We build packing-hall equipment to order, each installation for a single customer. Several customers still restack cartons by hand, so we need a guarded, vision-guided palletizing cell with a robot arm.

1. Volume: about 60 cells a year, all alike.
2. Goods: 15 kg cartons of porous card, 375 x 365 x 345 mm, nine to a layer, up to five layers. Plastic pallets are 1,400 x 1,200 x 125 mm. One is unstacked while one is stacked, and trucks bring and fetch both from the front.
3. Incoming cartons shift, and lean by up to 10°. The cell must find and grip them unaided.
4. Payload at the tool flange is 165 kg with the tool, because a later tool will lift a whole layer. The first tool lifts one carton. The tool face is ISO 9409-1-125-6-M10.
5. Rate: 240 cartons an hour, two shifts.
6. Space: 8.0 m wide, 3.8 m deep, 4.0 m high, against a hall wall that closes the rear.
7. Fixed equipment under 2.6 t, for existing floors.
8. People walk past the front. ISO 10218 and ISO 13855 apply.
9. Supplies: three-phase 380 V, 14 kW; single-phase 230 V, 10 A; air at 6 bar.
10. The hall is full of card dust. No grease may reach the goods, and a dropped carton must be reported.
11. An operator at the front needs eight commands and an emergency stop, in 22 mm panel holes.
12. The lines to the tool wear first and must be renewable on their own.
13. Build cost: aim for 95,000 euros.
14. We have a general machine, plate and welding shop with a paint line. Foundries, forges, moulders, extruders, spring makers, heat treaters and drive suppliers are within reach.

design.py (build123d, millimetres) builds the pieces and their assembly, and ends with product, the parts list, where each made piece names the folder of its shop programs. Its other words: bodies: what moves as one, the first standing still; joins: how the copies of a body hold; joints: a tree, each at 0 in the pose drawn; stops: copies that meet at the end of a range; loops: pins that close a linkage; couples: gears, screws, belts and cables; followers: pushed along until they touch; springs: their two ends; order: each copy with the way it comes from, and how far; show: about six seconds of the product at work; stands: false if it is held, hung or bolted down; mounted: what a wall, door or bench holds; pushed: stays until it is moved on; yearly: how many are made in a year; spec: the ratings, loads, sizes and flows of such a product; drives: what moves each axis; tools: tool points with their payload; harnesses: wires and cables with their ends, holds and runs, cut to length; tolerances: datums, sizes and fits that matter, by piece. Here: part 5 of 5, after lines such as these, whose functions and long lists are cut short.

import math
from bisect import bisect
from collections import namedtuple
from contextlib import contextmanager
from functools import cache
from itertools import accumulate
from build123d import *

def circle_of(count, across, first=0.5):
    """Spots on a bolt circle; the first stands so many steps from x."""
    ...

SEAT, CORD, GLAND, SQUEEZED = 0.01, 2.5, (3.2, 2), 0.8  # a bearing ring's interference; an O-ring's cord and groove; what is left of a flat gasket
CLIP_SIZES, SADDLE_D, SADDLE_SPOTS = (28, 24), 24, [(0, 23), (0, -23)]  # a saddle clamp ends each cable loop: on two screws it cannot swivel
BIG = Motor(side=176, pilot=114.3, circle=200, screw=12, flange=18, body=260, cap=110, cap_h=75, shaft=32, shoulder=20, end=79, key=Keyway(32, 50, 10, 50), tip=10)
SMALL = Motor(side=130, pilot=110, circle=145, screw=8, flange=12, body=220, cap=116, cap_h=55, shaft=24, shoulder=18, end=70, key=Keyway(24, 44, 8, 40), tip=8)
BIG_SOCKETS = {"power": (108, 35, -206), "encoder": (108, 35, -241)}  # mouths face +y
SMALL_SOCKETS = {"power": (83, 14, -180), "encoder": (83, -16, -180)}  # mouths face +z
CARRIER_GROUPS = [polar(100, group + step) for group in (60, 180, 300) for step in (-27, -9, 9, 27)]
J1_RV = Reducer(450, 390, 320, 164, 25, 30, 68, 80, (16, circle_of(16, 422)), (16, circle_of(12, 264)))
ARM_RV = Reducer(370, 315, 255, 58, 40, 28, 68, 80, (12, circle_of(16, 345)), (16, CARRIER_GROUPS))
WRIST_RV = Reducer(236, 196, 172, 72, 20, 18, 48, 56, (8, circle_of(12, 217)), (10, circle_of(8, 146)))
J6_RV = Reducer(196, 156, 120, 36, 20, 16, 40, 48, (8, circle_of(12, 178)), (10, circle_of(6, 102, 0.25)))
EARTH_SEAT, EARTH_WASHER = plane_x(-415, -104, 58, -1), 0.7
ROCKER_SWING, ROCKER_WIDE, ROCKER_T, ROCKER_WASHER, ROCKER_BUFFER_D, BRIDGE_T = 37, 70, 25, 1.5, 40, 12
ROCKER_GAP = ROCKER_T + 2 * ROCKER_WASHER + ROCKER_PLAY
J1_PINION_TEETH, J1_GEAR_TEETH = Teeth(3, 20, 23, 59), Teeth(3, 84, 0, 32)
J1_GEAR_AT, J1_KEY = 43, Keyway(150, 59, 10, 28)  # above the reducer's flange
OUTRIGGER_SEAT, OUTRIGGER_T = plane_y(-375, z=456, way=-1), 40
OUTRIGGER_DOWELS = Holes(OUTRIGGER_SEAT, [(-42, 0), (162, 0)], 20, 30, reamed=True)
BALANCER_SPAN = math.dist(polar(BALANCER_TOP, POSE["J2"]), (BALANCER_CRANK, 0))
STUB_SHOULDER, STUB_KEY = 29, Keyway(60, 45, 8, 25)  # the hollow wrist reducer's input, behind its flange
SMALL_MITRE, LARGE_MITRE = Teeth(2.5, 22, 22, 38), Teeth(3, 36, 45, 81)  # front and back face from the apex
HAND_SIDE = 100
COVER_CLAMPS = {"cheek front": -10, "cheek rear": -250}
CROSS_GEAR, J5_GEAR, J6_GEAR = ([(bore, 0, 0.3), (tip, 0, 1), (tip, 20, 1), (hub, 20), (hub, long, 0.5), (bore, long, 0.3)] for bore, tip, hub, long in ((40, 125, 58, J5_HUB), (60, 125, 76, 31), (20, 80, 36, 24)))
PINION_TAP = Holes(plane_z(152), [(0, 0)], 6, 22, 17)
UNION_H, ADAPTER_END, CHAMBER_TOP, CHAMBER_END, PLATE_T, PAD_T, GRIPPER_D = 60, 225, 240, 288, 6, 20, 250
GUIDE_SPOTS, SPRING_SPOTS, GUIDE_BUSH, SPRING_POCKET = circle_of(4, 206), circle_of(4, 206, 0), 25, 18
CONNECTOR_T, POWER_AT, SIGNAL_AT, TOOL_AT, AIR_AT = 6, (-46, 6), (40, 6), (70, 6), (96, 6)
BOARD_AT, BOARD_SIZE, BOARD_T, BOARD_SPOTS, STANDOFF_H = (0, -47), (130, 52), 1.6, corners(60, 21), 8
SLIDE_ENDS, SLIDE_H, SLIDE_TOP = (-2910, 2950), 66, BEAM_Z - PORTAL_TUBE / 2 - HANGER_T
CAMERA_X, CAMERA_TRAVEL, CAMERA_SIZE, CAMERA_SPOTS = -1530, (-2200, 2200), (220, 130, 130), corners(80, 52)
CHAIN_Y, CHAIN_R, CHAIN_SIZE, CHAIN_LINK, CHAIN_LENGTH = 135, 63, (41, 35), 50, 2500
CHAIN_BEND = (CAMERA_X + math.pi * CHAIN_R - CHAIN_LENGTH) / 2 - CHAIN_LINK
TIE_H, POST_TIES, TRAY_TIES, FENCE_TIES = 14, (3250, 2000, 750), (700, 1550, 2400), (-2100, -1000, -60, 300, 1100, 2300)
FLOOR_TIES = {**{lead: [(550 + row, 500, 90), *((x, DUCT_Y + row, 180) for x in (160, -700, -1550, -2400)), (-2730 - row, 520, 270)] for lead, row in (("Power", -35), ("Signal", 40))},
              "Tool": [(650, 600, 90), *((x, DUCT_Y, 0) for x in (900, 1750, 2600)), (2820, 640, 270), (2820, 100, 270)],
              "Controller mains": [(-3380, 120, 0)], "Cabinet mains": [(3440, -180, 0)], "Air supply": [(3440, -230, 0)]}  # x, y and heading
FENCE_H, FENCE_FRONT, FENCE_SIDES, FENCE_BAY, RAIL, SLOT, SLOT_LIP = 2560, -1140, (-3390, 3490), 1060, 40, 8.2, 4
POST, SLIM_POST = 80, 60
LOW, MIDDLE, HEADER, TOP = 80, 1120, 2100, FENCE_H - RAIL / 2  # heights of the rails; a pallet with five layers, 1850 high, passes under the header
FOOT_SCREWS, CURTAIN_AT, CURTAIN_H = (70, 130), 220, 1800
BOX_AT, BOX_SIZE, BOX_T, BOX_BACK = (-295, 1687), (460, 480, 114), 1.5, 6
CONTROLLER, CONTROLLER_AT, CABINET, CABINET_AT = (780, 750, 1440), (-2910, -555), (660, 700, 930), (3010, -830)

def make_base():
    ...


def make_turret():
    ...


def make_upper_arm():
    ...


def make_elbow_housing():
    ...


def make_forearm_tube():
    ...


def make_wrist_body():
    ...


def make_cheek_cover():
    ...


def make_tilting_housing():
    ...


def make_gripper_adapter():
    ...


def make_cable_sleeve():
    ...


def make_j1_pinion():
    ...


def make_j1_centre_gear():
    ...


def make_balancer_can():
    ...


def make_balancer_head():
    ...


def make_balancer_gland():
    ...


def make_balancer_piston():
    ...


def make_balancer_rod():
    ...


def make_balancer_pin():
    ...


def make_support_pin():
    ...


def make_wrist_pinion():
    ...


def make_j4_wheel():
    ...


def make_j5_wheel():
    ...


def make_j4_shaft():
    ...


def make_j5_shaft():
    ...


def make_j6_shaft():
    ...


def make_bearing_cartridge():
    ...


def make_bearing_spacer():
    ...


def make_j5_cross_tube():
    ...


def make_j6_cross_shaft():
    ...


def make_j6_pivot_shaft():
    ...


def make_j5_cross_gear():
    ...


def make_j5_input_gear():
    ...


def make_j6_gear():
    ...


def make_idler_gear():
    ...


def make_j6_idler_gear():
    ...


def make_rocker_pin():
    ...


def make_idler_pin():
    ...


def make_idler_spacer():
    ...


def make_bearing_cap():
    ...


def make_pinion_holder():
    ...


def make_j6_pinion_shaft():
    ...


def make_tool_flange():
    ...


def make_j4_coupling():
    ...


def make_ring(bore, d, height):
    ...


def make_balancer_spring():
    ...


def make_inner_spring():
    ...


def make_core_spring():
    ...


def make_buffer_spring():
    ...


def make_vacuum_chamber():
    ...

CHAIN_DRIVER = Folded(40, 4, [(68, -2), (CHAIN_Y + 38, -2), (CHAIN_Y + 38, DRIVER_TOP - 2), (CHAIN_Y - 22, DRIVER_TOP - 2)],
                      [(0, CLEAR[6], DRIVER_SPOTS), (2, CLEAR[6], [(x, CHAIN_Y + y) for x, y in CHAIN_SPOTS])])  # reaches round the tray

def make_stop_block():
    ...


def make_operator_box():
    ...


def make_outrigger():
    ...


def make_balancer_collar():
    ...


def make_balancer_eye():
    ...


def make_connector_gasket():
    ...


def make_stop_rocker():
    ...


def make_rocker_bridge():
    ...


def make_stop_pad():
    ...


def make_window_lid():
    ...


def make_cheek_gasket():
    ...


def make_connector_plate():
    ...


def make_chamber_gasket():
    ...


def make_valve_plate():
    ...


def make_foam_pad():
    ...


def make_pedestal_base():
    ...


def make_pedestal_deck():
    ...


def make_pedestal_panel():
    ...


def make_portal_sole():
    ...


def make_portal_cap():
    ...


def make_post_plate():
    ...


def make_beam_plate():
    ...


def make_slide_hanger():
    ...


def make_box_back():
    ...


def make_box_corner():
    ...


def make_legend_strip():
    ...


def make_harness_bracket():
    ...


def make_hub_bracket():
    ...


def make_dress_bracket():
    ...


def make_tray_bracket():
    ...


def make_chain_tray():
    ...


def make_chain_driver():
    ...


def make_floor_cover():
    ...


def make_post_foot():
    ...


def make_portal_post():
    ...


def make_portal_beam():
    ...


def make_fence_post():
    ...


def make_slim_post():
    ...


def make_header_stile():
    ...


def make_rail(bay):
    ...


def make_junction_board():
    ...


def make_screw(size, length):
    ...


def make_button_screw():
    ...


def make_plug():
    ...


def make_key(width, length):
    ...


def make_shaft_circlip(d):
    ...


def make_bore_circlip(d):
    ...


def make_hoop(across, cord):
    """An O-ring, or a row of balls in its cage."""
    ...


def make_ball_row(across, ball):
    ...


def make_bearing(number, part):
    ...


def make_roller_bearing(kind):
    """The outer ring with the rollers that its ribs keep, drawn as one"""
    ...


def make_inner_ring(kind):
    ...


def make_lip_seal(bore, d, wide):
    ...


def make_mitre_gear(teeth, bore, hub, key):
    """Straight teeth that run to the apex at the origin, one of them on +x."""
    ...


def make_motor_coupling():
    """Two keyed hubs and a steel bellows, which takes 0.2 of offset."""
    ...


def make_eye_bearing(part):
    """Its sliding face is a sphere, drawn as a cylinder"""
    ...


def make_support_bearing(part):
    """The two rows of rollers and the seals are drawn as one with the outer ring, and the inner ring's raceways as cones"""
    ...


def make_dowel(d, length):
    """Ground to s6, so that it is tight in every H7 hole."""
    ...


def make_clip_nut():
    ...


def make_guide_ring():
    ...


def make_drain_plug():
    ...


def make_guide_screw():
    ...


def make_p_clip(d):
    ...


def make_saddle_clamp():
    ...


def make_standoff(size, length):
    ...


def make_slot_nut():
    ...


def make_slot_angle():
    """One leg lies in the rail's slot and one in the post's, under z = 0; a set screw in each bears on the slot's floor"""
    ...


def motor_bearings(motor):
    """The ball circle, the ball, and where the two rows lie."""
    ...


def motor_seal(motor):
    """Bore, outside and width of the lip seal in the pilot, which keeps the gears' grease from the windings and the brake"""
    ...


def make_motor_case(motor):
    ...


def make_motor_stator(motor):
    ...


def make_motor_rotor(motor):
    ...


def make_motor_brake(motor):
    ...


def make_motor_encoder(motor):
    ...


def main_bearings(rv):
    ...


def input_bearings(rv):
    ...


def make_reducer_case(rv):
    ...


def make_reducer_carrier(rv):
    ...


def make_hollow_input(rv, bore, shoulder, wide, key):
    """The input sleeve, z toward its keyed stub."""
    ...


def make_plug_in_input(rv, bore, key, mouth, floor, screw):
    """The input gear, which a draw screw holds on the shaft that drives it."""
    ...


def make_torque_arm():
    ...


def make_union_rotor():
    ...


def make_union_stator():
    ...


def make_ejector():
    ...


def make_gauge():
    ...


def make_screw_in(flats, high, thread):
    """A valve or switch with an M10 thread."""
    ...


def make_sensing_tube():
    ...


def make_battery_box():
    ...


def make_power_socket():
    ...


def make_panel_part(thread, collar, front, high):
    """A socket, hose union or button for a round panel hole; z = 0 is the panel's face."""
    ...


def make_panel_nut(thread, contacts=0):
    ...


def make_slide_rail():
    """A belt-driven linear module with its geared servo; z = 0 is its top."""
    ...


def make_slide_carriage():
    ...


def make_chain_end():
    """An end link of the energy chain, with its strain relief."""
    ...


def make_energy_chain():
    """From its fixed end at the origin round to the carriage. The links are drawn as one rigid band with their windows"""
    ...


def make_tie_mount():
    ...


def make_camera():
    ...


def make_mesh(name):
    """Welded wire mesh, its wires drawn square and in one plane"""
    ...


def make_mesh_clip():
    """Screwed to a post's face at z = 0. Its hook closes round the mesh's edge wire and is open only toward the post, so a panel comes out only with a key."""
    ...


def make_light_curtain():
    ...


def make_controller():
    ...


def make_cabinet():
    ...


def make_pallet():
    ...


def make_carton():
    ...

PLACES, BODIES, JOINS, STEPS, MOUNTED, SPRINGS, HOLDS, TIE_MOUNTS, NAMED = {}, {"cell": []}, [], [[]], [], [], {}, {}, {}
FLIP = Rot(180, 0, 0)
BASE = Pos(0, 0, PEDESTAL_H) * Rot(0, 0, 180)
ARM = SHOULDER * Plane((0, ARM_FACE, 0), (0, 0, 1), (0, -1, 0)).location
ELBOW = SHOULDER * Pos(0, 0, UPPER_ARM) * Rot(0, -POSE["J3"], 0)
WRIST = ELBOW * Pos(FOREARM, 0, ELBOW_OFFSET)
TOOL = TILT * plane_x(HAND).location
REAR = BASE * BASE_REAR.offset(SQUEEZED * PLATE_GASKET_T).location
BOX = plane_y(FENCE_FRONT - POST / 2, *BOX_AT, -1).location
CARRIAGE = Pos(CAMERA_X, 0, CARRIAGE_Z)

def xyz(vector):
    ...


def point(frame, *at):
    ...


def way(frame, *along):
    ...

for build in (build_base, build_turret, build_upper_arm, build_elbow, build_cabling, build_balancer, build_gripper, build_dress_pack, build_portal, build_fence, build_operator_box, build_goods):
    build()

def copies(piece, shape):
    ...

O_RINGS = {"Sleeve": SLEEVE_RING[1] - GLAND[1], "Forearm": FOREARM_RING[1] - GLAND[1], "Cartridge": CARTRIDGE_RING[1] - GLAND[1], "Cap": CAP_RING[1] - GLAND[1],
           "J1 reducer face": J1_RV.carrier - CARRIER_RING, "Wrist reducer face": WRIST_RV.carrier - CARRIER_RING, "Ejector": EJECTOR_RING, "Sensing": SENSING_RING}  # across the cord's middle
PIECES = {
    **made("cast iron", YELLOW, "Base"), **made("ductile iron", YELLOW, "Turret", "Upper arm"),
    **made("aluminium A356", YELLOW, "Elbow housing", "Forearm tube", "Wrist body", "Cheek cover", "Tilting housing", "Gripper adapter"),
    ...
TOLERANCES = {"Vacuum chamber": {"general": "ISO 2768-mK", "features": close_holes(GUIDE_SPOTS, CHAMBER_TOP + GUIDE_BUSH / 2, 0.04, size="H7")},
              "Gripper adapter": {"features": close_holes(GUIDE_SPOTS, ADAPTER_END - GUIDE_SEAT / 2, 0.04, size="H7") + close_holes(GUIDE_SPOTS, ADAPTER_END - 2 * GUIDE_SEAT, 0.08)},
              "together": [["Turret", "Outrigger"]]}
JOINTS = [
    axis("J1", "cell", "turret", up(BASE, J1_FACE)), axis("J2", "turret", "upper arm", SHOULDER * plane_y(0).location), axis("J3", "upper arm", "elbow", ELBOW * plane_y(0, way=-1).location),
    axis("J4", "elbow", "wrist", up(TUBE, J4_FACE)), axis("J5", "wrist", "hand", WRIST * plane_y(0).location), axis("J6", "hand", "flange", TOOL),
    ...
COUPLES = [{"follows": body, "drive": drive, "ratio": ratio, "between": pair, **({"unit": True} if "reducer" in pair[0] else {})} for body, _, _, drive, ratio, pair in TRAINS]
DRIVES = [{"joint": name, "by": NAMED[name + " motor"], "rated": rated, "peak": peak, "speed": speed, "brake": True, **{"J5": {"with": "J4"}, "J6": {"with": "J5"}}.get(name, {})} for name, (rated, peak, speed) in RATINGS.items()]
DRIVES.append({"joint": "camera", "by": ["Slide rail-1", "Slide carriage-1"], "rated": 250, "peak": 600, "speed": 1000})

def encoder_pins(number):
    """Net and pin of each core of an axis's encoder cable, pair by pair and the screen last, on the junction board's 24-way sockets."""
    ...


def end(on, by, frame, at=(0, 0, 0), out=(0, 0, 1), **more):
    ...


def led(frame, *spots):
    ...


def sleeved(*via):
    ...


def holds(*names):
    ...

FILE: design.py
def lug(name, out):
    screw, seat = NAMED[name + " earth"]
    return end(screw, "ring M6", seat, out=out, row=way(seat))


def rear_gland(cabinet, x, by="lead"):
    return end(cabinet + "-1", by, Pos(x, PLACES[cabinet][0].position.Y + (CONTROLLER if cabinet == "Controller" else CABINET)[1] / 2, 150), out=(0, 1, 0))


SIGNAL_NETS = [f"{line}{number}" for number in range(1, 7) for line in ("RD", "XRD")] + ["+5V", "+5V", "GND", "GND", "SCREEN"]
TOOL_NETS = [("+24V", "brown"), ("SUCK", "white"), ("0V", "blue"), ("BLOW", "black"), ("HELD", "grey")]
TOOL_CABLE = {"kind": "5x0.34 robot cable", "cores": [[net, str(k + 1), str(k + 1), colour, 0.3] for k, (net, colour) in enumerate(TOOL_NETS)]}
HOSE = {"kind": "PU hose", "d": 8}
SOCKET_BACK = REAR * Pos(*POWER_AT, CONNECTOR_T - 16) * FLIP


def arm_harness():
    """The motors' lines are loose fine-stranded wires and no cable is over 6.4 across, so all bear 310 degrees a metre or more; J1's 185 are taken by the 650 along its axis."""
    pins = {str(k + 1): point(SOCKET_BACK, 9 * (k // 4 - 4), 7 * (k % 4 - 1.5)) for k in range(36)}
    ends = {"power": end("Power socket-1", "screw", SOCKET_BACK, pins=pins, amps=40),
            "arm encoders": {"board": "Junction board-1", "ref": "J1", "keyed": "label and lead length"}, "wrist encoders": {"board": "Junction board-1", "ref": "J2", "keyed": "label and lead length"}}
    for k, where in enumerate(("", "elbow ")):
        ends[where + "tool"] = end(f"Tool socket-{k + 1}", "solder", PLACES["Tool socket"][k], (0, 0, -16), (0, 0, -1), pitch=2)
        ends[where + "air"] = end(f"Air union-{k + 1}", "fitting", PLACES["Air union"][k], (0, 0, -16), (0, 0, -1))
    for name in ("power", "tool", "air", "arm encoders", "wrist encoders"):
        ends[name]["after"] = "Harness bracket-1"
    wires, cables = [], [{**HOSE, "from": "air", "to": "elbow air"}, {**TOOL_CABLE, "from": "tool", "to": "elbow tool"}]
    for number in range(1, 7):
        name, big = f"J{number}", number <= 3
        for (lead, at), plug in zip((BIG_SOCKETS if big else SMALL_SOCKETS).items(), ("M23 6", "M17 8")):
            angled = {"exit": way(ELBOW, 0, 0.6, 0.8)} if number == 4 else {}
            ends[f"{name} {lead}"] = end(NAMED[name + " motor"][0], plug, NAMED[name + " pad"], at, (0, 1, 0) if big else (0, 0, 1), keyed="label and lead length", **angled)
        size, phase, brake = (4, 19, 1.1) if big else (1.5, 7, 0.8)
        # Position 3 of the M23 power insert is its leading earth contact.
        for k, (net, pin, colour, amps) in enumerate(((f"U{number}", 1, "brown", phase), (f"V{number}", 2, "black", phase), (f"W{number}", 6, "grey", phase), ("PE", 3, "green-yellow", 0))):
            wires.append([net, f"power.{4 * number - 3 + k}", f"{name} power.{pin}", f"{size} mm2 {colour} PTFE flex 600 V", amps])
        for k, (net, colour) in enumerate((("BRAKE", "red"), ("BRAKE_RETURN", "blue"))):
            wires.append([f"{net}{number}", f"power.{23 + 2 * number + k}", f"{name} power.{4 + k}", f"0.75 mm2 {colour} PTFE flex 600 V", brake])
        cables.append({"kind": "3x2x0.25 screened robot cable", "from": "arm encoders" if big else "wrist encoders", "to": name + " encoder",
                       "cores": [[net, str(pin), str(k + 1), colour, 0.15] for k, ((net, pin), colour) in enumerate(zip(encoder_pins(number), ("green", "yellow", "red", "black", "pink", "grey", "white")))]})
    runs = [{"via": ["power", 235, "base"], "cover": "ties"}, ["tool", 255, "base"], ["air", 270, "base"], ["arm encoders", 240, "base"], ["wrist encoders", 240, "base"],
            {"via": ["base", 1185, *led(BASE, (-70, -5, 75), (0, 0, 160), (0, 0, 480), (0, 0, 810), (60, 20, 890)), "turret"], "cover": "yellow braid"},
            sleeved("turret", 575, *led(BASE, (300, 130, 915), (250, 260, 820), (130, 292, 735)), "J1 power"),
            sleeved("turret", 530, *led(BASE, (280, 120, 925), (230, 240, 850), (120, 288, 770)), "J1 encoder"),
            sleeved("turret", 340, *led(BASE, (330, 95, 900), (410, 150, 840)), "J2 power"),
            sleeved("turret", 360, *led(BASE, (320, 110, 895), (410, 185, 830)), "J2 encoder"),
            sleeved("turret", 141, "shoulder", 720, *led(BASE, (500, 10, 930), (560, -90, 990), (470, -180, 1010)), "arm foot"),
            sleeved("arm foot", 470, *led(ARM, (410, 130, -14), (470, 185, 70), (540, 150, 155)), "arm side", 520, *led(ARM, (860, 80, 165), (1010, 5, 150)), "hub"),
            sleeved("hub", 770, *led(ELBOW, (15, -500, 40), (80, -525, 170), (160, -450, 330), (180, -300, 383)), "elbow"),
            sleeved("elbow", 710, *led(ELBOW, (150, 100, 400), (125, 240, 340), (112, 235, 205), (108, 170, 150)), "J3 power"),
            sleeved("elbow", 675, *led(ELBOW, (162, 100, 390), (145, 225, 340), (130, 225, 200), (112, 198, 130)), "J3 encoder"),
            sleeved("elbow", 275, *led(ELBOW, (120, -60, 415)), "J4 power"), sleeved("elbow", 270, *led(ELBOW, (120, -50, 400)), "J4 encoder"),
            sleeved("elbow", 365, *led(ELBOW, (150, 50, 380)), "J5 power"), sleeved("elbow", 390, *led(ELBOW, (140, 110, 375)), "J5 encoder"),
            sleeved("elbow", 315, *led(ELBOW, (130, -30, 365)), "J6 power"), sleeved("elbow", 355, *led(ELBOW, (130, 0, 360)), "J6 encoder"),
            sleeved("elbow", 240, *led(ELBOW, (165, -70, 415), (180, -20, 455)), "elbow tool"), sleeved("elbow", 270, *led(ELBOW, (158, -55, 410), (175, 5, 455)), "elbow air")]
    return {"name": "Arm", "after": "Connector gasket-1", "ends": ends, "holds": holds("base", "turret", "shoulder", "arm foot", "arm side", "hub", "elbow"), "runs": runs, "cables": cables, "wires": wires}


def dress_pack():
    """Plugged at the elbow and at the tool, so that it is renewed alone. Its conduit has the slack to wind once round the forearm each way."""
    ends = {"tool": end("Tool socket-2", "M12 5", PLACES["Tool socket"][1], (0, 0, 16)), "air": end("Air union-2", "fitting", PLACES["Air union"][1], (0, 0, 16)),
            "union signals": end("Union stator-1", "M12 5", TOOL, (-HAND_SIDE - 4, 32, 30), (-1, 0, 0)), "union air": end("Union stator-1", "fitting", TOOL, (-HAND_SIDE - 4, -32, 30), (-1, 0, 0))}
    runs = [["tool", 118, "dress"], ["air", 158, "dress"],
            {"via": ["dress", 1340, *led(ELBOW, (560, -100, 430), (640, -400, 260), (780, -440, 150), (900, -320, 210)), "cheek rear", 241, "cheek front"], "cover": "yellow conduit 17"},
            sleeved("cheek front", 570, *led(WRIST, (110, -320, -30), (130, -340, -180), (50, -250, -245)), "union signals"),
            sleeved("cheek front", 590, *led(WRIST, (110, -300, -30), (130, -320, -180), (50, -230, -245)), "union air")]
    return {"name": "Dress pack", "after": "Foam pad-1", "ends": ends, "holds": holds("dress", *COVER_CLAMPS), "runs": runs,
            "cables": [{**HOSE, "from": "air", "to": "union air"}, {**TOOL_CABLE, "from": "tool", "to": "union signals"}]}


def solder_cups(frame, z, count):
    """The rear of a 17-pin socket: two rings of cups."""
    return {str(k + 1): point(frame, *spot, z) for k, spot in enumerate((circle_of(11, 13) + circle_of(6, 6.4))[:count])}


def base_harnesses():
    socket = PLACES["Signal socket"][0]
    colours = ["green", "yellow"] * 6 + ["red", "red", "black", "black", "white"]
    return [{"name": "Signal link", "after": "Junction board-1",
             "ends": {"board": {"board": "Junction board-1", "ref": "J3"}, "socket": end("Signal socket-1", "solder", socket, (0, 0, -16), (0, 0, -1), pins=solder_cups(socket, -16, 17))},
             "runs": [{"via": ["board", 130, point(REAR, 36, -28, -66), "socket"], "cover": "twisted"}],
             "wires": [[net, f"board.{k + 1}", f"socket.{k + 1}", "AWG24 " + colour, 0.4] for k, (net, colour) in enumerate(zip(SIGNAL_NETS, colours))]},
            {"name": "Battery", "after": "Battery box-1",
             "ends": {"box": end("Battery box-1", "lead", PLACES["Battery box"][0], out=(0, 0, -1)), "board": {"board": "Junction board-1", "ref": "J4"}},
             "runs": [["box", 220, *led(BASE, (-400, 0, 200), (-360, -20, 185), (-380, -60, 180)), "board"]],
             "wires": [["BATTERY", "box.1", "board.1", "AWG24 red", 0.01], ["GND", "box.2", "board.2", "AWG24 black", 0.01]]},
            {"name": "Base earth", "after": "Earth washer-1",
             "ends": {"socket": end("Power socket-1", "screw", SOCKET_BACK, (-48, 0, 0), pins={"1": point(SOCKET_BACK, -48, -8), "2": point(SOCKET_BACK, -48, 8)}), "plate": lug("plate", (1, 0, 0)), "base": lug("base", (0, -1, 0))},
             "runs": [["socket", 130, point(REAR, -65, 40, -35), "plate"], ["socket", 260, *led(BASE, (-370, -110, 140), (-390, -122, 180), (-420, -115, 130)), "base"]],
             "wires": [["PE", "socket.1", "plate.1", "4 mm2 green-yellow flex"], ["PE", "socket.2", "base.1", "4 mm2 green-yellow flex"]]}]


def gripper_harnesses():
    ejector, switch = PLACES["Ejector"][0], PLACES["Drop switch"][0]
    pins = {"+24V": ["valves.1", "switch.1"], "SUCK": ["valves.2"], "0V": ["valves.3", "switch.3"], "BLOW": ["valves.4"], "HELD": ["switch.4"]}
    return [{"name": "Gripper", "after": "Guide screw-4",
             "ends": {"rings": end("Union rotor-1", "lead", TOOL, (-20, 16, UNION_H)), "valves": end("Ejector-1", "M8 4", ejector, (0, -30, 62), keyed="label"), "switch": end("Drop switch-1", "M8 4", switch, (0, 0, 36), keyed="label")},
             "runs": [["rings", 110, point(TOOL, 10, 10, 110), "valves"], ["rings", 135, point(TOOL, -45, 25, 120), "switch"]],
             "wires": [[net, f"rings.{k + 1}", to, f"AWG24 {colour} flex", 0.3] for k, (net, colour) in enumerate(TOOL_NETS) for to in pins[net]]},
            {"name": "Gripper air", "after": "Guide screw-4",
             "ends": {"rotor": end("Union rotor-1", "fitting", TOOL, (16, 10, UNION_H)), "ejector": end("Ejector-1", "fitting", ejector, (0, 30, 62))},
             "runs": [["rotor", 140, "ejector"]], "cables": [{"kind": "PU hose", "d": 6, "from": "rotor", "to": "ejector"}]}]


def button_harness():
    socket = PLACES["Signal socket"][1]
    ends = {"socket": end("Signal socket-2", "solder", socket, (0, 0, -16), (0, 0, -1), pins=solder_cups(socket, -16, 16)),
            "stop": end("Stop contacts-1", "ferrule", PLACES["Stop contacts"][0], (0, 0, 46), pitch=6)}
    wires = [[net, f"socket.{13 + k}", f"stop.{k + 1}", "0.5 mm2 yellow", 0.1] for k, net in enumerate(("STOP1_OUT", "STOP1_IN", "STOP2_OUT", "STOP2_IN"))]
    for k, place in enumerate(PLACES["Button contacts"]):
        ends[name := f"button {k + 1}"] = end(f"Button contacts-{k + 1}", "ferrule", place, (0, 0, 48), pitch=10)
        wires += [["+24V", f"socket.{9 + k // 2}", name + ".1", "0.25 mm2 red", 0.1], [f"BUTTON{k + 1}", f"socket.{k + 1}", name + ".2", "0.25 mm2 blue", 0.1]]
    return {"name": "Buttons", "after": "Box standoff-4", "ends": ends, "holds": {"pad": {"by": "tape", "on": "Box back-1", "at": point(BOX, -37, 0, BOX_BACK + 5), "along": [0, 0, 1]}},
            "runs": [{"via": [name, length, "pad"], "cover": "ties"} for name, length in zip(ends, (205, 270, 200, 180, 172, 185, 255, 240, 235, 245))], "wires": wires}


def tie(name, d):
    """A bundle of diameter d, tied to the mount of that name."""
    mount, place = TIE_MOUNTS[name]
    return {"tie": mount, "at": point(place, 0, 0, TIE_H + d / 2), "along": way(place, 1, 0, 0)}


def fence_harness():
    """The cables of the operator box, the light curtains and the controller run behind the top rails to the cell cabinet."""
    cabinet, back = PLACES["Vision cabinet"][0], FENCE_FRONT + POST / 2 + 12
    tied = {f"rail {x}": tie(f"rail {x}", d) for x, d in zip(FENCE_TIES, (13, 13, 18, 18, 19, 19))}
    ties = list(tied)
    ends = {"box": end("Signal socket-2", "M23 17", PLACES["Signal socket"][1], (0, 0, 22)), "gland": end("Vision cabinet-1", "lead", cabinet, (-290, -230, CABINET[2])),
            "controller": end("Controller-1", "lead", PLACES["Controller"][0], (330, -320, CONTROLLER[2]))}
    ends |= {f"curtain {k + 1}": end(f"Light curtain-{k + 1}", "M12 5", place, (0, 50 + CURTAIN_H, 18), (0, 1, 0), keyed="place") for k, place in enumerate(PLACES["Light curtain"])}
    loops = [f"{circuit}{channel}_{leg}" for circuit in ("STOP", "GUARD") for channel in (1, 2) for leg in ("FEED", "RETURN")]
    colours = ("white", "brown", "green", "yellow", "grey", "pink", "blue", "red")
    return {"name": "Fence", "ends": ends, "holds": tied,
            "runs": [{"via": [ties[0], 1101, ties[1], 942, *led(Pos(0, back, TOP + 10), (-745, 0, 0), (-460, 0, 0)), ties[2], 361, ties[3], 802, [560, back, TOP + 10], ties[4], 1201, ties[5], 1950, [2500, back, TOP], [2700, back + 20, 2300], "gland"], "cover": "grey sleeve"},
                     {"via": ["controller", 1430, [-2560, -930, 2300], [-2400, back + 30, TOP - 10], ties[0]], "cover": "grey sleeve"},
                     ["curtain 1", 610, ties[0]], ["curtain 2", 945, [-460, back + 10, TOP - 40], ties[2]], ["box", 830, ties[2]], ["curtain 3", 795, ties[4]], ["curtain 4", 1515, [2600, back + 10, 2220], "gland"]],
            "cables": [{"kind": "grey control cable, 16 cores", "d": 9, "from": "box", "to": "gland", "amps": 0.5},
                       {"kind": "8x0.5 grey safety cable", "from": "controller", "to": "gland", "cores": [[net, str(k + 1), str(k + 1), colour, 0.1] for k, (net, colour) in enumerate(zip(loops, colours))]},
                       {"kind": "grey Cat6 cable", "d": 5.5, "from": "controller", "to": "gland", "amps": 0.1},
                       *({"kind": "grey sensor cable, 5 cores", "d": 5, "from": name, "to": "gland", "amps": 0.2} for name in ends if "curtain" in name)]}


def portal_harness():
    """The camera's line passes the energy chain and the tray, and goes down behind the right post with the slide motor's cable."""
    tied = {f"tray {x}": tie(f"tray {x}", 5.5) for x in TRAY_TIES} | {f"post {z}": tie(f"post {z}", 13) for z in POST_TIES}
    first, second, third, high, middle, low = tied
    outside = CHAIN_DRIVER.path[1][0] + 5
    tied["driver"] = {"tie": "Chain driver-1", "at": point(CARRIAGE, 0, outside, 50), "along": [0, 0, 1]}
    ends = {"camera": end("Camera-1", "M12 8", CARRIAGE, (0, CAMERA_SIZE[1] / 2, -80), (0, 1, 0)), "motor": end("Slide rail-1", "M17 9", Pos(SLIDE_ENDS[1] - 90, 200, SLIDE_TOP - 52), out=(1, 0, 0)),
            "gland": end("Vision cabinet-1", "lead", PLACES["Vision cabinet"][0], (200, CABINET[1] / 2, 300), (0, 1, 0))}
    return {"name": "Portal", "ends": ends, "holds": tied | holds("moving link", "fixed link"),
            "runs": [["camera", 180, "driver", 280, *led(CARRIAGE, (40, outside + 8, 110), (75, outside - 15, 155)), "moving link"],
                     {"via": ["moving link", CHAIN_LENGTH + CHAIN_LINK, [CHAIN_BEND - CHAIN_R, CHAIN_Y, HOLDS["fixed link"]["at"][2] + CHAIN_R], "fixed link"], "chain": True},
                     ["fixed link", 726, first, 851, second, 851, third, 860, [2650, CHAIN_Y, 3480], [2820, 130, 3500], [3020, 115, 3430], high, 1251, middle, 1251, low, 960, [3190, 40, 400], "gland"],
                     ["motor", 340, [3040, 160, 3400], high]],
            "cables": [{"kind": "blue Cat6 chain cable", "d": 5.5, "from": "camera", "to": "gland", "amps": 0.6}, {"kind": "blue hybrid servo cable", "d": 9, "from": "motor", "to": "gland", "amps": 3}]}

def floor_leads(row, cabinet, leads):
    """Ready-made leads in one row of floor ties. Each has its socket, plug, diameter, amps and free lengths at both ends."""
    ties, sizes = FLOOR_TIES[row], [lead[2] for lead in leads.values()]
    tied = {f"floor {k + 1}": tie(f"{row} {k + 1}", sum(sizes)) for k in range(len(ties))}
    names, ends, cables = list(tied), {}, []
    runs = [names[:1]]
    for a, b, name in zip(ties, ties[1:], names[1:]):
        runs[0] += [round(math.dist(a[:2], b[:2]) * (1 if a[2] == b[2] else 1.1)), name]
    for k, (name, (socket, plug, d, amps, near, far)) in enumerate(leads.items()):
        ends[name] = end(socket + "-1", plug, PLACES[socket][0], (0, 0, 22 if plug.startswith("M23") else 16), exit=[0, 0, -1], **({"amps": 40} if name == "power" else {}))
        ends[name + " gland"] = rear_gland(cabinet, ties[-1][0] - 50 * k, plug if plug == "fitting" else "lead")
        runs += [[name, near, [ties[0][0], 150, 130], names[0]], [names[-1], far, name + " gland"]]
        cables.append({"kind": "grey PU hose" if plug == "fitting" else f"grey screened {name} cable", "d": d, "from": name, "to": name + " gland", "amps": amps})
    return {"name": row + " lead", "after": TIE_MOUNTS[f"{row} {len(ties)}"][0], "ends": ends, "holds": tied, "runs": runs, "cables": cables}


def supply(name, cabinet, x, length, cable, by="lead"):
    """Tied to the floor, it leaves the cell under the side fence for the hall's isolator or air main."""
    floor, outward, tail = tie(name + " 1", 10), math.copysign(1, x), 100
    hall = {"by": "open", "at": point(Pos(*floor["at"]), outward * tail), "out": [-outward, 0, 0]}
    return {"name": name, "ends": {"cabinet": rear_gland(cabinet, x, by), "hall": hall}, "holds": {"floor": floor}, "runs": [["cabinet", length, "floor", tail, "hall"]],
            "cables": [{**cable, "from": "cabinet", "to": "hall"}]}


def mains(size, amps, *lines):
    cores = [*((net, colour, amps) for net, colour in lines), ("PE", "green-yellow", 0)]
    return {"kind": f"{len(cores)}x{size} grey mains cable", "cores": [[net, str(k + 1), str(k + 1), *rest] for k, (net, *rest) in enumerate(cores)]}


def portal_bond(cabinet, x, length):
    return {"name": cabinet + " bond", "ends": {"cabinet": rear_gland(cabinet, x), "post": lug(cabinet, (-math.copysign(1, x), 0, 0))},
            "runs": [["cabinet", length, "post"]], "wires": [["PE", "cabinet.1", "post.1", "6 mm2 green-yellow flex"]]}


HARNESSES = [arm_harness(), dress_pack(), *base_harnesses(), *gripper_harnesses(), button_harness(), fence_harness(), portal_harness(),
             floor_leads("Power", "Controller", {"power": ("Power socket", "heavy-duty", 30, 19, 840, 735)}),
             floor_leads("Signal", "Controller", {"signal": ("Signal socket", "M23 17", 10, 1, 890, 735)}),
             floor_leads("Tool", "Vision cabinet", {"tool": ("Tool socket", "M12 5", 6, 0.5, 1020, 620), "air": ("Air union", "fitting", 8, 0, 1050, 620)}),
             supply("Controller mains", "Controller", -3250, 405, mains(6, 25, ("L1", "brown"), ("L2", "black"), ("L3", "grey"))),
             supply("Cabinet mains", "Vision cabinet", 3270, 425, mains(1.5, 10, ("L", "brown"), ("N", "blue"))),
             supply("Air supply", "Vision cabinet", 3310, 360, HOSE, "fitting"),
             portal_bond("Controller", -2930, 245), portal_bond("Vision cabinet", 2930, 455)]

if __name__ == "__main__":
    assembly = Compound(children=[
        *copies("Pedestal base", make_pedestal_base()),  # Pedestal base
        *copies("Pedestal panel", make_pedestal_panel()),  # Pedestal panel
        *copies("Pedestal deck", make_pedestal_deck()),  # Pedestal deck
        *copies("Base", make_base()),  # Base
        *copies("Screw M20x55", make_screw(20, 55)),  # Screw M20x55
        *copies("Rocker bridge", make_rocker_bridge()),  # Rocker bridge
        *copies("Rocker pin", make_rocker_pin()),  # Rocker pin
        *copies("Rocker washer", make_ring(25.1, 42, ROCKER_WASHER)),  # Rocker washer
        *copies("Stop rocker", make_stop_rocker()),  # Stop rocker
        *copies("Rocker buffer", make_ring(25, ROCKER_BUFFER_D, ROCKER_GAP)),  # Rocker buffer
        *copies("Drain plug", make_drain_plug()),  # Drain plug
        *copies("Cable sleeve", make_cable_sleeve()),  # Cable sleeve
        *copies("Sleeve O-ring", make_hoop(O_RINGS["Sleeve"], CORD)),  # Sleeve O-ring
        *copies("Screw M6x18", make_screw(6, 18)),  # Screw M6x18
        *copies("Connector gasket", make_connector_gasket()),  # Connector gasket
        *copies("Connector plate", make_connector_plate()),  # Connector plate
        *copies("Power socket", make_power_socket()),  # Power socket
        *copies("Screw M4x10", make_screw(4, 10)),  # Screw M4x10
        *copies("Signal socket", make_panel_part(20, 27, 22, 22)),  # Signal socket
        *copies("Panel nut M20", make_panel_nut(20)),  # Panel nut M20
        *copies("Tool socket", make_panel_part(16, 20, 12, 16)),  # Tool socket
        *copies("Panel nut M16", make_panel_nut(16)),  # Panel nut M16
        *copies("Air union", make_panel_part(16, 20, 14, 16)),  # Air union
        *copies("Earth screw", make_screw(6, 8)),  # Earth screw
        *copies("Earth washer", make_ring(6.4, 11, EARTH_WASHER)),  # Earth washer
        *copies("Board standoff", make_standoff(3, STANDOFF_H)),  # Board standoff
        *copies("Junction board", make_junction_board()),  # Junction board
        *copies("Screw M3x6", make_screw(3, 6)),  # Screw M3x6
        *copies("Harness bracket", make_harness_bracket()),  # Harness bracket
        *copies("Screw M5x10", make_screw(5, 10)),  # Screw M5x10
        *copies("P-clip 28", make_p_clip(CLIP_SIZES[0])),  # P-clip 28
        *copies("Screw M6x14", make_screw(6, 14)),  # Screw M6x14
        *copies("Clip nut", make_clip_nut()),  # Clip nut
        *copies("Battery box", make_battery_box()),  # Battery box
        *copies("Screw M6x12", make_screw(6, 12)),  # Screw M6x12
        *copies("J1 reducer carrier", make_reducer_carrier(J1_RV)),  # J1 reducer carrier
        *copies("J1 reducer case", make_reducer_case(J1_RV)),  # J1 reducer case
        *copies("J1 reducer seal", make_lip_seal(J1_RV.carrier, J1_RV.carrier + 14, 8)),  # J1 reducer seal
        *copies("J1 reducer input", make_hollow_input(J1_RV, 126, J1_GEAR_AT, J1_GEAR_TEETH.z1, J1_KEY)),  # J1 reducer input
        *copies("J1 reducer input bearing", make_ball_row(*input_bearings(J1_RV)[:2])),  # J1 reducer input bearing
        *copies("J1 reducer bearing", make_ball_row(*main_bearings(J1_RV)[:2])),  # J1 reducer bearing
        *copies("J1 reducer O-ring", make_hoop(J1_RV.pilot - 2, 2.5)),  # J1 reducer O-ring
        *copies("J1 reducer face O-ring", make_hoop(O_RINGS["J1 reducer face"], CORD)),  # J1 reducer face O-ring
        *copies("Screw M16x110", make_screw(16, 110)),  # Screw M16x110
        *copies("Key 10x8x28", make_key(10, 28)),  # Key 10x8x28
        *copies("J1 centre gear", make_j1_centre_gear()),  # J1 centre gear
        *copies("Shaft circlip 150", make_shaft_circlip(150)),  # Shaft circlip 150
        *copies("Turret", make_turret()),  # Turret
        *copies("Screw M16x75", make_screw(16, 75)),  # Screw M16x75
        *copies("Sleeve seal", make_lip_seal(120, 150, 12)),  # Sleeve seal
        *copies("Main motor case", make_motor_case(BIG)),  # Main motor case
        *copies("Main motor stator", make_motor_stator(BIG)),  # Main motor stator
        *copies("Main motor brake", make_motor_brake(BIG)),  # Main motor brake
        *copies("Main motor encoder", make_motor_encoder(BIG)),  # Main motor encoder
        *copies("Main motor rotor", make_motor_rotor(BIG)),  # Main motor rotor
        *copies("Main motor bearing", make_ball_row(*motor_bearings(BIG)[:2])),  # Main motor bearing
        *copies("Main motor seal", make_lip_seal(*motor_seal(BIG))),  # Main motor seal
        *copies("Main motor O-ring", make_hoop(round(BIG.pilot + 7.5) + 2.5, 2.5)),  # Main motor O-ring
        *copies("J1 pinion", make_j1_pinion()),  # J1 pinion
        *copies("End washer M10", make_ring(11, 42, 4)),  # End washer M10
        *copies("Screw M10x20", make_screw(10, 20)),  # Screw M10x20
        *copies("Screw M12x40", make_screw(12, 40)),  # Screw M12x40
        *copies("Arm reducer carrier", make_reducer_carrier(ARM_RV)),  # Arm reducer carrier
        *copies("Arm reducer case", make_reducer_case(ARM_RV)),  # Arm reducer case
        *copies("Arm reducer seal", make_lip_seal(ARM_RV.carrier, ARM_RV.carrier + 14, 8)),  # Arm reducer seal
        *copies("Arm reducer bearing", make_ball_row(*main_bearings(ARM_RV)[:2])),  # Arm reducer bearing
        *copies("Arm reducer O-ring", make_hoop(ARM_RV.pilot - 2, 2.5)),  # Arm reducer O-ring
        *copies("Screw M12x50", make_screw(12, 50)),  # Screw M12x50
        *copies("Stop block", make_stop_block()),  # Stop block
        *copies("Stop pad", make_stop_pad()),  # Stop pad
        *copies("Stop dowel", make_dowel(12, 80)),  # Stop dowel
        *copies("Screw M12x75", make_screw(12, 75)),  # Screw M12x75
        *copies("Grease plug", make_plug()),  # Grease plug
        *copies("Arm reducer input", make_plug_in_input(ARM_RV, BIG.shaft, 10, -65, -5, BIG.tip)),  # Arm reducer input
        *copies("Screw M10x70", make_screw(10, 70)),  # Screw M10x70
        *copies("P-clip 24", make_p_clip(CLIP_SIZES[1])),  # P-clip 24
        *copies("Upper arm", make_upper_arm()),  # Upper arm
        *copies("Window lid", make_window_lid()),  # Window lid
        *copies("Screw M16x55", make_screw(16, 55)),  # Screw M16x55
        *copies("Support pin", make_support_pin()),  # Support pin
        *copies("Support bearing outer", make_support_bearing("outer")),  # Support bearing outer
        *copies("Support bearing inner", make_support_bearing("inner")),  # Support bearing inner
        *copies("Outrigger", make_outrigger()),  # Outrigger
        *copies("Outrigger dowel", make_dowel(OUTRIGGER_DOWELS.d, OUTRIGGER_DOWELS.depth + OUTRIGGER_T)),  # Outrigger dowel
        *copies("Screw M20x70", make_screw(20, 70)),  # Screw M20x70
        *copies("Balancer pin", make_balancer_pin()),  # Balancer pin
        *copies("Balancer can", make_balancer_can()),  # Balancer can
        *copies("Balancer head", make_balancer_head()),  # Balancer head
        *copies("Balancer collar", make_balancer_collar()),  # Balancer collar
        *copies("Balancer eye", make_balancer_eye()),  # Balancer eye
        *copies("Eye bearing outer", make_eye_bearing("outer")),  # Eye bearing outer
        *copies("Eye bearing inner", make_eye_bearing("inner")),  # Eye bearing inner
        *copies("Screw M20x65", make_screw(20, 65)),  # Screw M20x65
        *copies("Balancer rod", make_balancer_rod()),  # Balancer rod
        *copies("Balancer piston", make_balancer_piston()),  # Balancer piston
        *copies("Guide ring", make_guide_ring()),  # Guide ring
        *copies("Screw M20x60", make_screw(20, 60)),  # Screw M20x60
        *copies("Balancer spring", make_balancer_spring()),  # Balancer spring
        *copies("Inner spring", make_inner_spring()),  # Inner spring
        *copies("Core spring", make_core_spring()),  # Core spring
        *copies("Balancer gland", make_balancer_gland()),  # Balancer gland
        *copies("Rod bush", make_ring(32, 36.06, 20)),  # Rod bush
        *copies("Screw M8x30", make_screw(8, 30)),  # Screw M8x30
        *copies("Shaft circlip 40", make_shaft_circlip(40)),  # Shaft circlip 40
        *copies("Elbow housing", make_elbow_housing()),  # Elbow housing
        *copies("Saddle clamp", make_saddle_clamp()),  # Saddle clamp
        *copies("Dress bracket", make_dress_bracket()),  # Dress bracket
        *copies("Hub bracket", make_hub_bracket()),  # Hub bracket
        *copies("Screw M8x16", make_screw(8, 16)),  # Screw M8x16
        *copies("Wrist body", make_wrist_body()),  # Wrist body
        *copies("Idler pin", make_idler_pin()),  # Idler pin
        *copies("Screw M5x20", make_screw(5, 20)),  # Screw M5x20
        *copies("Tilting housing", make_tilting_housing()),  # Tilting housing
        *copies("Pinion holder", make_pinion_holder()),  # Pinion holder
        *copies("J6 pinion shaft", make_j6_pinion_shaft()),  # J6 pinion shaft
        *copies("Bearing 6004 outer", make_bearing("6004", "outer")),  # Bearing 6004 outer
        *copies("Bearing 6004 balls", make_bearing("6004", "balls")),  # Bearing 6004 balls
        *copies("Bearing 6004 inner", make_bearing("6004", "inner")),  # Bearing 6004 inner
        *copies("Shim 20", make_ring(20, 28, 1)),  # Shim 20
        *copies("Key 6x6x14", make_key(6, 14)),  # Key 6x6x14
        *copies("Small mitre gear", make_mitre_gear(SMALL_MITRE, 20, 40, 6)),  # Small mitre gear
        *copies("Shaft circlip 20", make_shaft_circlip(20)),  # Shaft circlip 20
        *copies("Key 6x6x18", make_key(6, 18)),  # Key 6x6x18
        *copies("Screw M6x16", make_screw(6, 16)),  # Screw M6x16
        *copies("J6 reducer input", make_plug_in_input(J6_RV, 20, 6, -21, 8, PINION_TAP.d)),  # J6 reducer input
        *copies("Screw M6x25", make_screw(6, 25)),  # Screw M6x25
        *copies("J6 reducer carrier", make_reducer_carrier(J6_RV)),  # J6 reducer carrier
        *copies("J6 reducer case", make_reducer_case(J6_RV)),  # J6 reducer case
        *copies("J6 reducer seal", make_lip_seal(J6_RV.carrier, J6_RV.carrier + 14, 8)),  # J6 reducer seal
        *copies("J6 reducer bearing", make_ball_row(*main_bearings(J6_RV)[:2])),  # J6 reducer bearing
        *copies("J6 reducer O-ring", make_hoop(J6_RV.pilot - 2, 2.5)),  # J6 reducer O-ring
        *copies("Screw M8x35", make_screw(8, 35)),  # Screw M8x35
        *copies("Tool flange", make_tool_flange()),  # Tool flange
        *copies("Screw M10x25", make_screw(10, 25)),  # Screw M10x25
        *copies("Wrist reducer carrier", make_reducer_carrier(WRIST_RV)),  # Wrist reducer carrier
        *copies("Wrist reducer case", make_reducer_case(WRIST_RV)),  # Wrist reducer case
        *copies("Wrist reducer seal", make_lip_seal(WRIST_RV.carrier, WRIST_RV.carrier + 14, 8)),  # Wrist reducer seal
        *copies("Wrist reducer input", make_hollow_input(WRIST_RV, 47, STUB_SHOULDER, J5_GEAR[-1][1], STUB_KEY)),  # Wrist reducer input
        *copies("Wrist reducer input bearing", make_ball_row(*input_bearings(WRIST_RV)[:2])),  # Wrist reducer input bearing
        *copies("Wrist reducer bearing", make_ball_row(*main_bearings(WRIST_RV)[:2])),  # Wrist reducer bearing
        *copies("Roller bearing", make_roller_bearing("Roller")),  # Roller bearing
        *copies("Wrist reducer O-ring", make_hoop(WRIST_RV.pilot - 2, 2.5)),  # Wrist reducer O-ring
        *copies("Wrist reducer face O-ring", make_hoop(O_RINGS["Wrist reducer face"], CORD)),  # Wrist reducer face O-ring
        *copies("Screw M10x80", make_screw(10, 80)),  # Screw M10x80
        *copies("Key 8x7x25", make_key(8, 25)),  # Key 8x7x25
        *copies("Screw M8x40", make_screw(8, 40)),  # Screw M8x40
        *copies("J5 shaft", make_j5_shaft()),  # J5 shaft
        *copies("Bearing 6008 outer", make_bearing("6008", "outer")),  # Bearing 6008 outer
        *copies("Bearing 6008 balls", make_bearing("6008", "balls")),  # Bearing 6008 balls
        *copies("Bearing 6008 inner", make_bearing("6008", "inner")),  # Bearing 6008 inner
        *copies("Bearing spacer", make_bearing_spacer()),  # Bearing spacer
        *copies("Bearing cartridge", make_bearing_cartridge()),  # Bearing cartridge
        *copies("Shim 40", make_ring(40, 46, 3)),  # Shim 40
        *copies("Key 12x8x32", make_key(12, 32)),  # Key 12x8x32
        *copies("Large mitre gear", make_mitre_gear(LARGE_MITRE, 40, 64, 12)),  # Large mitre gear
        *copies("Cartridge O-ring", make_hoop(O_RINGS["Cartridge"], CORD)),  # Cartridge O-ring
        *copies("J6 shaft", make_j6_shaft()),  # J6 shaft
        *copies("Bearing 6804 outer", make_bearing("6804", "outer")),  # Bearing 6804 outer
        *copies("Bearing 6804 balls", make_bearing("6804", "balls")),  # Bearing 6804 balls
        *copies("Bearing 6804 inner", make_bearing("6804", "inner")),  # Bearing 6804 inner
        *copies("J5 cross tube", make_j5_cross_tube()),  # J5 cross tube
        *copies("Needle bearing", make_roller_bearing("Needle")),  # Needle bearing
        *copies("Key 12x8x28", make_key(12, 28)),  # Key 12x8x28
        *copies("J5 cross gear", make_j5_cross_gear()),  # J5 cross gear
        *copies("J5 input gear", make_j5_input_gear()),  # J5 input gear
        *copies("Shaft circlip 60", make_shaft_circlip(60)),  # Shaft circlip 60
        *copies("Idler gear", make_idler_gear()),  # Idler gear
        *copies("Bearing 6204 outer", make_bearing("6204", "outer")),  # Bearing 6204 outer
        *copies("Bearing 6204 balls", make_bearing("6204", "balls")),  # Bearing 6204 balls
        *copies("Bearing 6204 inner", make_bearing("6204", "inner")),  # Bearing 6204 inner
        *copies("Bore circlip 47", make_bore_circlip(47)),  # Bore circlip 47
        *copies("Idler spacer", make_idler_spacer()),  # Idler spacer
        *copies("J6 cross shaft", make_j6_cross_shaft()),  # J6 cross shaft
        *copies("Needle inner ring", make_inner_ring("Needle")),  # Needle inner ring
        *copies("Bearing cap", make_bearing_cap()),  # Bearing cap
        *copies("Cap O-ring", make_hoop(O_RINGS["Cap"], CORD)),  # Cap O-ring
        *copies("Screw M6x20", make_screw(6, 20)),  # Screw M6x20
        *copies("J6 gear", make_j6_gear()),  # J6 gear
        *copies("J6 pivot shaft", make_j6_pivot_shaft()),  # J6 pivot shaft
        *copies("Roller inner ring", make_inner_ring("Roller")),  # Roller inner ring
        *copies("J6 idler gear", make_j6_idler_gear()),  # J6 idler gear
        *copies("Cheek gasket", make_cheek_gasket()),  # Cheek gasket
        *copies("Cheek cover", make_cheek_cover()),  # Cheek cover
        *copies("Screw M10x90", make_screw(10, 90)),  # Screw M10x90
        *copies("J4 coupling", make_j4_coupling()),  # J4 coupling
        *copies("Forearm tube", make_forearm_tube()),  # Forearm tube
        *copies("Forearm O-ring", make_hoop(O_RINGS["Forearm"], CORD)),  # Forearm O-ring
        *copies("J4 shaft", make_j4_shaft()),  # J4 shaft
        *copies("Bearing 6013 outer", make_bearing("6013", "outer")),  # Bearing 6013 outer
        *copies("Bearing 6013 balls", make_bearing("6013", "balls")),  # Bearing 6013 balls
        *copies("Bearing 6013 inner", make_bearing("6013", "inner")),  # Bearing 6013 inner
        *copies("Bore circlip 100", make_bore_circlip(100)),  # Bore circlip 100
        *copies("Screw M8x45", make_screw(8, 45)),  # Screw M8x45
        *copies("Bearing 6808 outer", make_bearing("6808", "outer")),  # Bearing 6808 outer
        *copies("Bearing 6808 balls", make_bearing("6808", "balls")),  # Bearing 6808 balls
        *copies("Bearing 6808 inner", make_bearing("6808", "inner")),  # Bearing 6808 inner
        *copies("J4 wheel", make_j4_wheel()),  # J4 wheel
        *copies("J5 wheel", make_j5_wheel()),  # J5 wheel
        *copies("Motor coupling", make_motor_coupling()),  # Motor coupling
        *copies("Screw M10x40", make_screw(10, 40)),  # Screw M10x40
        *copies("Wrist motor case", make_motor_case(SMALL)),  # Wrist motor case
        *copies("Wrist motor stator", make_motor_stator(SMALL)),  # Wrist motor stator
        *copies("Wrist motor brake", make_motor_brake(SMALL)),  # Wrist motor brake
        *copies("Wrist motor encoder", make_motor_encoder(SMALL)),  # Wrist motor encoder
        *copies("Wrist motor rotor", make_motor_rotor(SMALL)),  # Wrist motor rotor
        *copies("Wrist motor bearing", make_ball_row(*motor_bearings(SMALL)[:2])),  # Wrist motor bearing
        *copies("Wrist motor seal", make_lip_seal(*motor_seal(SMALL))),  # Wrist motor seal
        *copies("Wrist motor O-ring", make_hoop(round(SMALL.pilot + 7.5) + 2.5, 2.5)),  # Wrist motor O-ring
        *copies("Screw M8x25", make_screw(8, 25)),  # Screw M8x25
        *copies("Wrist pinion", make_wrist_pinion()),  # Wrist pinion
        *copies("End washer M8", make_ring(9, 32, 4)),  # End washer M8
        *copies("Screw M8x20", make_screw(8, 20)),  # Screw M8x20
        *copies("Union rotor", make_union_rotor()),  # Union rotor
        *copies("Union stator", make_union_stator()),  # Union stator
        *copies("Torque arm", make_torque_arm()),  # Torque arm
        *copies("Gripper adapter", make_gripper_adapter()),  # Gripper adapter
        *copies("Vacuum chamber", make_vacuum_chamber()),  # Vacuum chamber
        *copies("Guide bush", make_ring(10.05, 12.06, GUIDE_BUSH)),  # Guide bush
        *copies("Ejector", make_ejector()),  # Ejector
        *copies("Ejector O-ring", make_hoop(O_RINGS["Ejector"], CORD)),  # Ejector O-ring
        *copies("Screw M5x18", make_screw(5, 18)),  # Screw M5x18
        *copies("Vacuum gauge", make_gauge()),  # Vacuum gauge
        *copies("Drop switch", make_screw_in(17, 36, 10)),  # Drop switch
        *copies("Buffer spring", make_buffer_spring()),  # Buffer spring
        *copies("Guide screw", make_guide_screw()),  # Guide screw
        *copies("Chamber gasket", make_chamber_gasket()),  # Chamber gasket
        *copies("Valve plate", make_valve_plate()),  # Valve plate
        *copies("Check valve", make_screw_in(14, 12, 6)),  # Check valve
        *copies("Sensing tube", make_sensing_tube()),  # Sensing tube
        *copies("Sensing O-ring", make_hoop(O_RINGS["Sensing"], CORD)),  # Sensing O-ring
        *copies("Screw M5x16", make_screw(5, 16)),  # Screw M5x16
        *copies("Foam pad", make_foam_pad()),  # Foam pad
        *copies("Portal sole", make_portal_sole()),  # Portal sole
        *copies("Portal post", make_portal_post()),  # Portal post
        *copies("Portal cap", make_portal_cap()),  # Portal cap
        *copies("Post plate", make_post_plate()),  # Post plate
        *copies("Portal beam", make_portal_beam()),  # Portal beam
        *copies("Beam plate", make_beam_plate()),  # Beam plate
        *copies("Slide hanger", make_slide_hanger()),  # Slide hanger
        *copies("Tray bracket", make_tray_bracket()),  # Tray bracket
        *copies("Chain tray", make_chain_tray()),  # Chain tray
        *copies("Screw M12x30", make_screw(12, 30)),  # Screw M12x30
        *copies("Slide rail", make_slide_rail()),  # Slide rail
        *copies("Slide carriage", make_slide_carriage()),  # Slide carriage
        *copies("Camera", make_camera()),  # Camera
        *copies("Chain driver", make_chain_driver()),  # Chain driver
        *copies("Chain end", make_chain_end()),  # Chain end
        *copies("Energy chain", make_energy_chain()),  # Energy chain
        *copies("Tie mount", make_tie_mount()),  # Tie mount
        *copies("Slim post", make_slim_post()),  # Slim post
        *copies("Slot nut", make_slot_nut()),  # Slot nut
        *copies("Post foot", make_post_foot()),  # Post foot
        *copies("Fence post", make_fence_post()),  # Fence post
        *copies("Mesh clip", make_mesh_clip()),  # Mesh clip
        *copies("Side mesh", make_mesh("Side")),  # Side mesh
        *copies("Left rail", make_rail("Left")),  # Left rail
        *copies("Rail screw", make_button_screw()),  # Rail screw
        *copies("Left mesh", make_mesh("Left")),  # Left mesh
        *copies("Left header rail", make_rail("Left header")),  # Left header rail
        *copies("Left header mesh", make_mesh("Left header")),  # Left header mesh
        *copies("Narrow rail", make_rail("Narrow")),  # Narrow rail
        *copies("Slot angle", make_slot_angle()),  # Slot angle
        *copies("Narrow mesh", make_mesh("Narrow")),  # Narrow mesh
        *copies("Middle rail", make_rail("Middle")),  # Middle rail
        *copies("Middle mesh", make_mesh("Middle")),  # Middle mesh
        *copies("Right header rail", make_rail("Right header")),  # Right header rail
        *copies("Header stile", make_header_stile()),  # Header stile
        *copies("Right header mesh", make_mesh("Right header")),  # Right header mesh
        *copies("Wing mesh", make_mesh("Wing")),  # Wing mesh
        *copies("Right rail", make_rail("Right")),  # Right rail
        *copies("Right mesh", make_mesh("Right")),  # Right mesh
        *copies("Light curtain", make_light_curtain()),  # Light curtain
        *copies("Box back", make_box_back()),  # Box back
        *copies("Box standoff", make_standoff(6, BOX_SIZE[2] - BOX_T)),  # Box standoff
        *copies("Operator box", make_operator_box()),  # Operator box
        *copies("Stop label", make_ring(22.4, 70, 1)),  # Stop label
        *copies("Legend strip", make_legend_strip()),  # Legend strip
        *copies("Push button", make_panel_part(22, 30, 29, 14)),  # Push button
        *copies("Stop button", make_panel_part(22, 30, 40, 39)),  # Stop button
        *copies("Button contacts", make_panel_nut(22, 48)),  # Button contacts
        *copies("Stop contacts", make_panel_nut(22, 46)),  # Stop contacts
        *copies("Box corner", make_box_corner()),  # Box corner
        *copies("Carton", make_carton()),  # Carton
        *copies("Controller", make_controller()),  # Controller
        *copies("Vision cabinet", make_cabinet()),  # Vision cabinet
        *copies("Floor cover", make_floor_cover()),  # Floor cover
        *copies("Pallet", make_pallet()),  # Pallet
    ])

product = {
    "name": "Palletizing cell with a 165 kg six-axis robot",
    "yearly": 60,
    "pieces": PIECES,
    "bodies": BODIES,
    "joins": JOINS,
    "tolerances": TOLERANCES,
    "joints": JOINTS,
    "couples": COUPLES,
    "loops": [{"between": ["rod", "turret"], "at": point(NAMED["balancer"], 0, 0, BALANCER_SPAN), "axis": way(ARM)}],
    "stops": [{"joint": "buffer", "at": 0, "between": ["Vacuum chamber-1", "Guide screw-1"]}, {"joint": "buffer", "at": CHAMBER_TOP - ADAPTER_END, "between": ["Vacuum chamber-1", "Gripper adapter-1"]},
              *({"joint": "stop rocker", "at": side * ROCKER_SWING, "between": ["Stop rocker-1", f"Rocker buffer-{k}"]} for k, side in ((1, 1), (2, -1)))],
    "followers": [{"joint": "stop rocker", "between": ["Stop rocker-1", "Turret-1"], "pushed": True}],
    "springs": SPRINGS,
    "drives": DRIVES,
    "tools": [{"on": "Tool flange-1", "at": xyz(TOOL.position), "payload_kg": 165}],
    "harnesses": HARNESSES,
    "order": STEPS[0],
    "show": [{"move": {"J2": -6, "J3": 4, "J4": 25, "J5": 12}, "seconds": 1},
             {"move": {"J1": -100, "J2": 6, "J3": -10, "J4": -25, "J5": -30, "J6": 90, "camera": 1600}, "seconds": 1.8},
             {"move": {"J1": -175, "J2": 20.5, "J3": -16.5, "J4": 0, "J5": -14, "J6": 185, "camera": 3280}, "seconds": 1.8},
             {"move": {"J2": 32.2, "J3": -27.9, "J5": -37.1}, "seconds": 1.4}],
    "stands": False,
    "mounted": MOUNTED,
    "spec": {"grams": 2100000, "volts": 380, "watts": 14000, "mates": [["Tool flange-1", "PCD 125"]]},
}
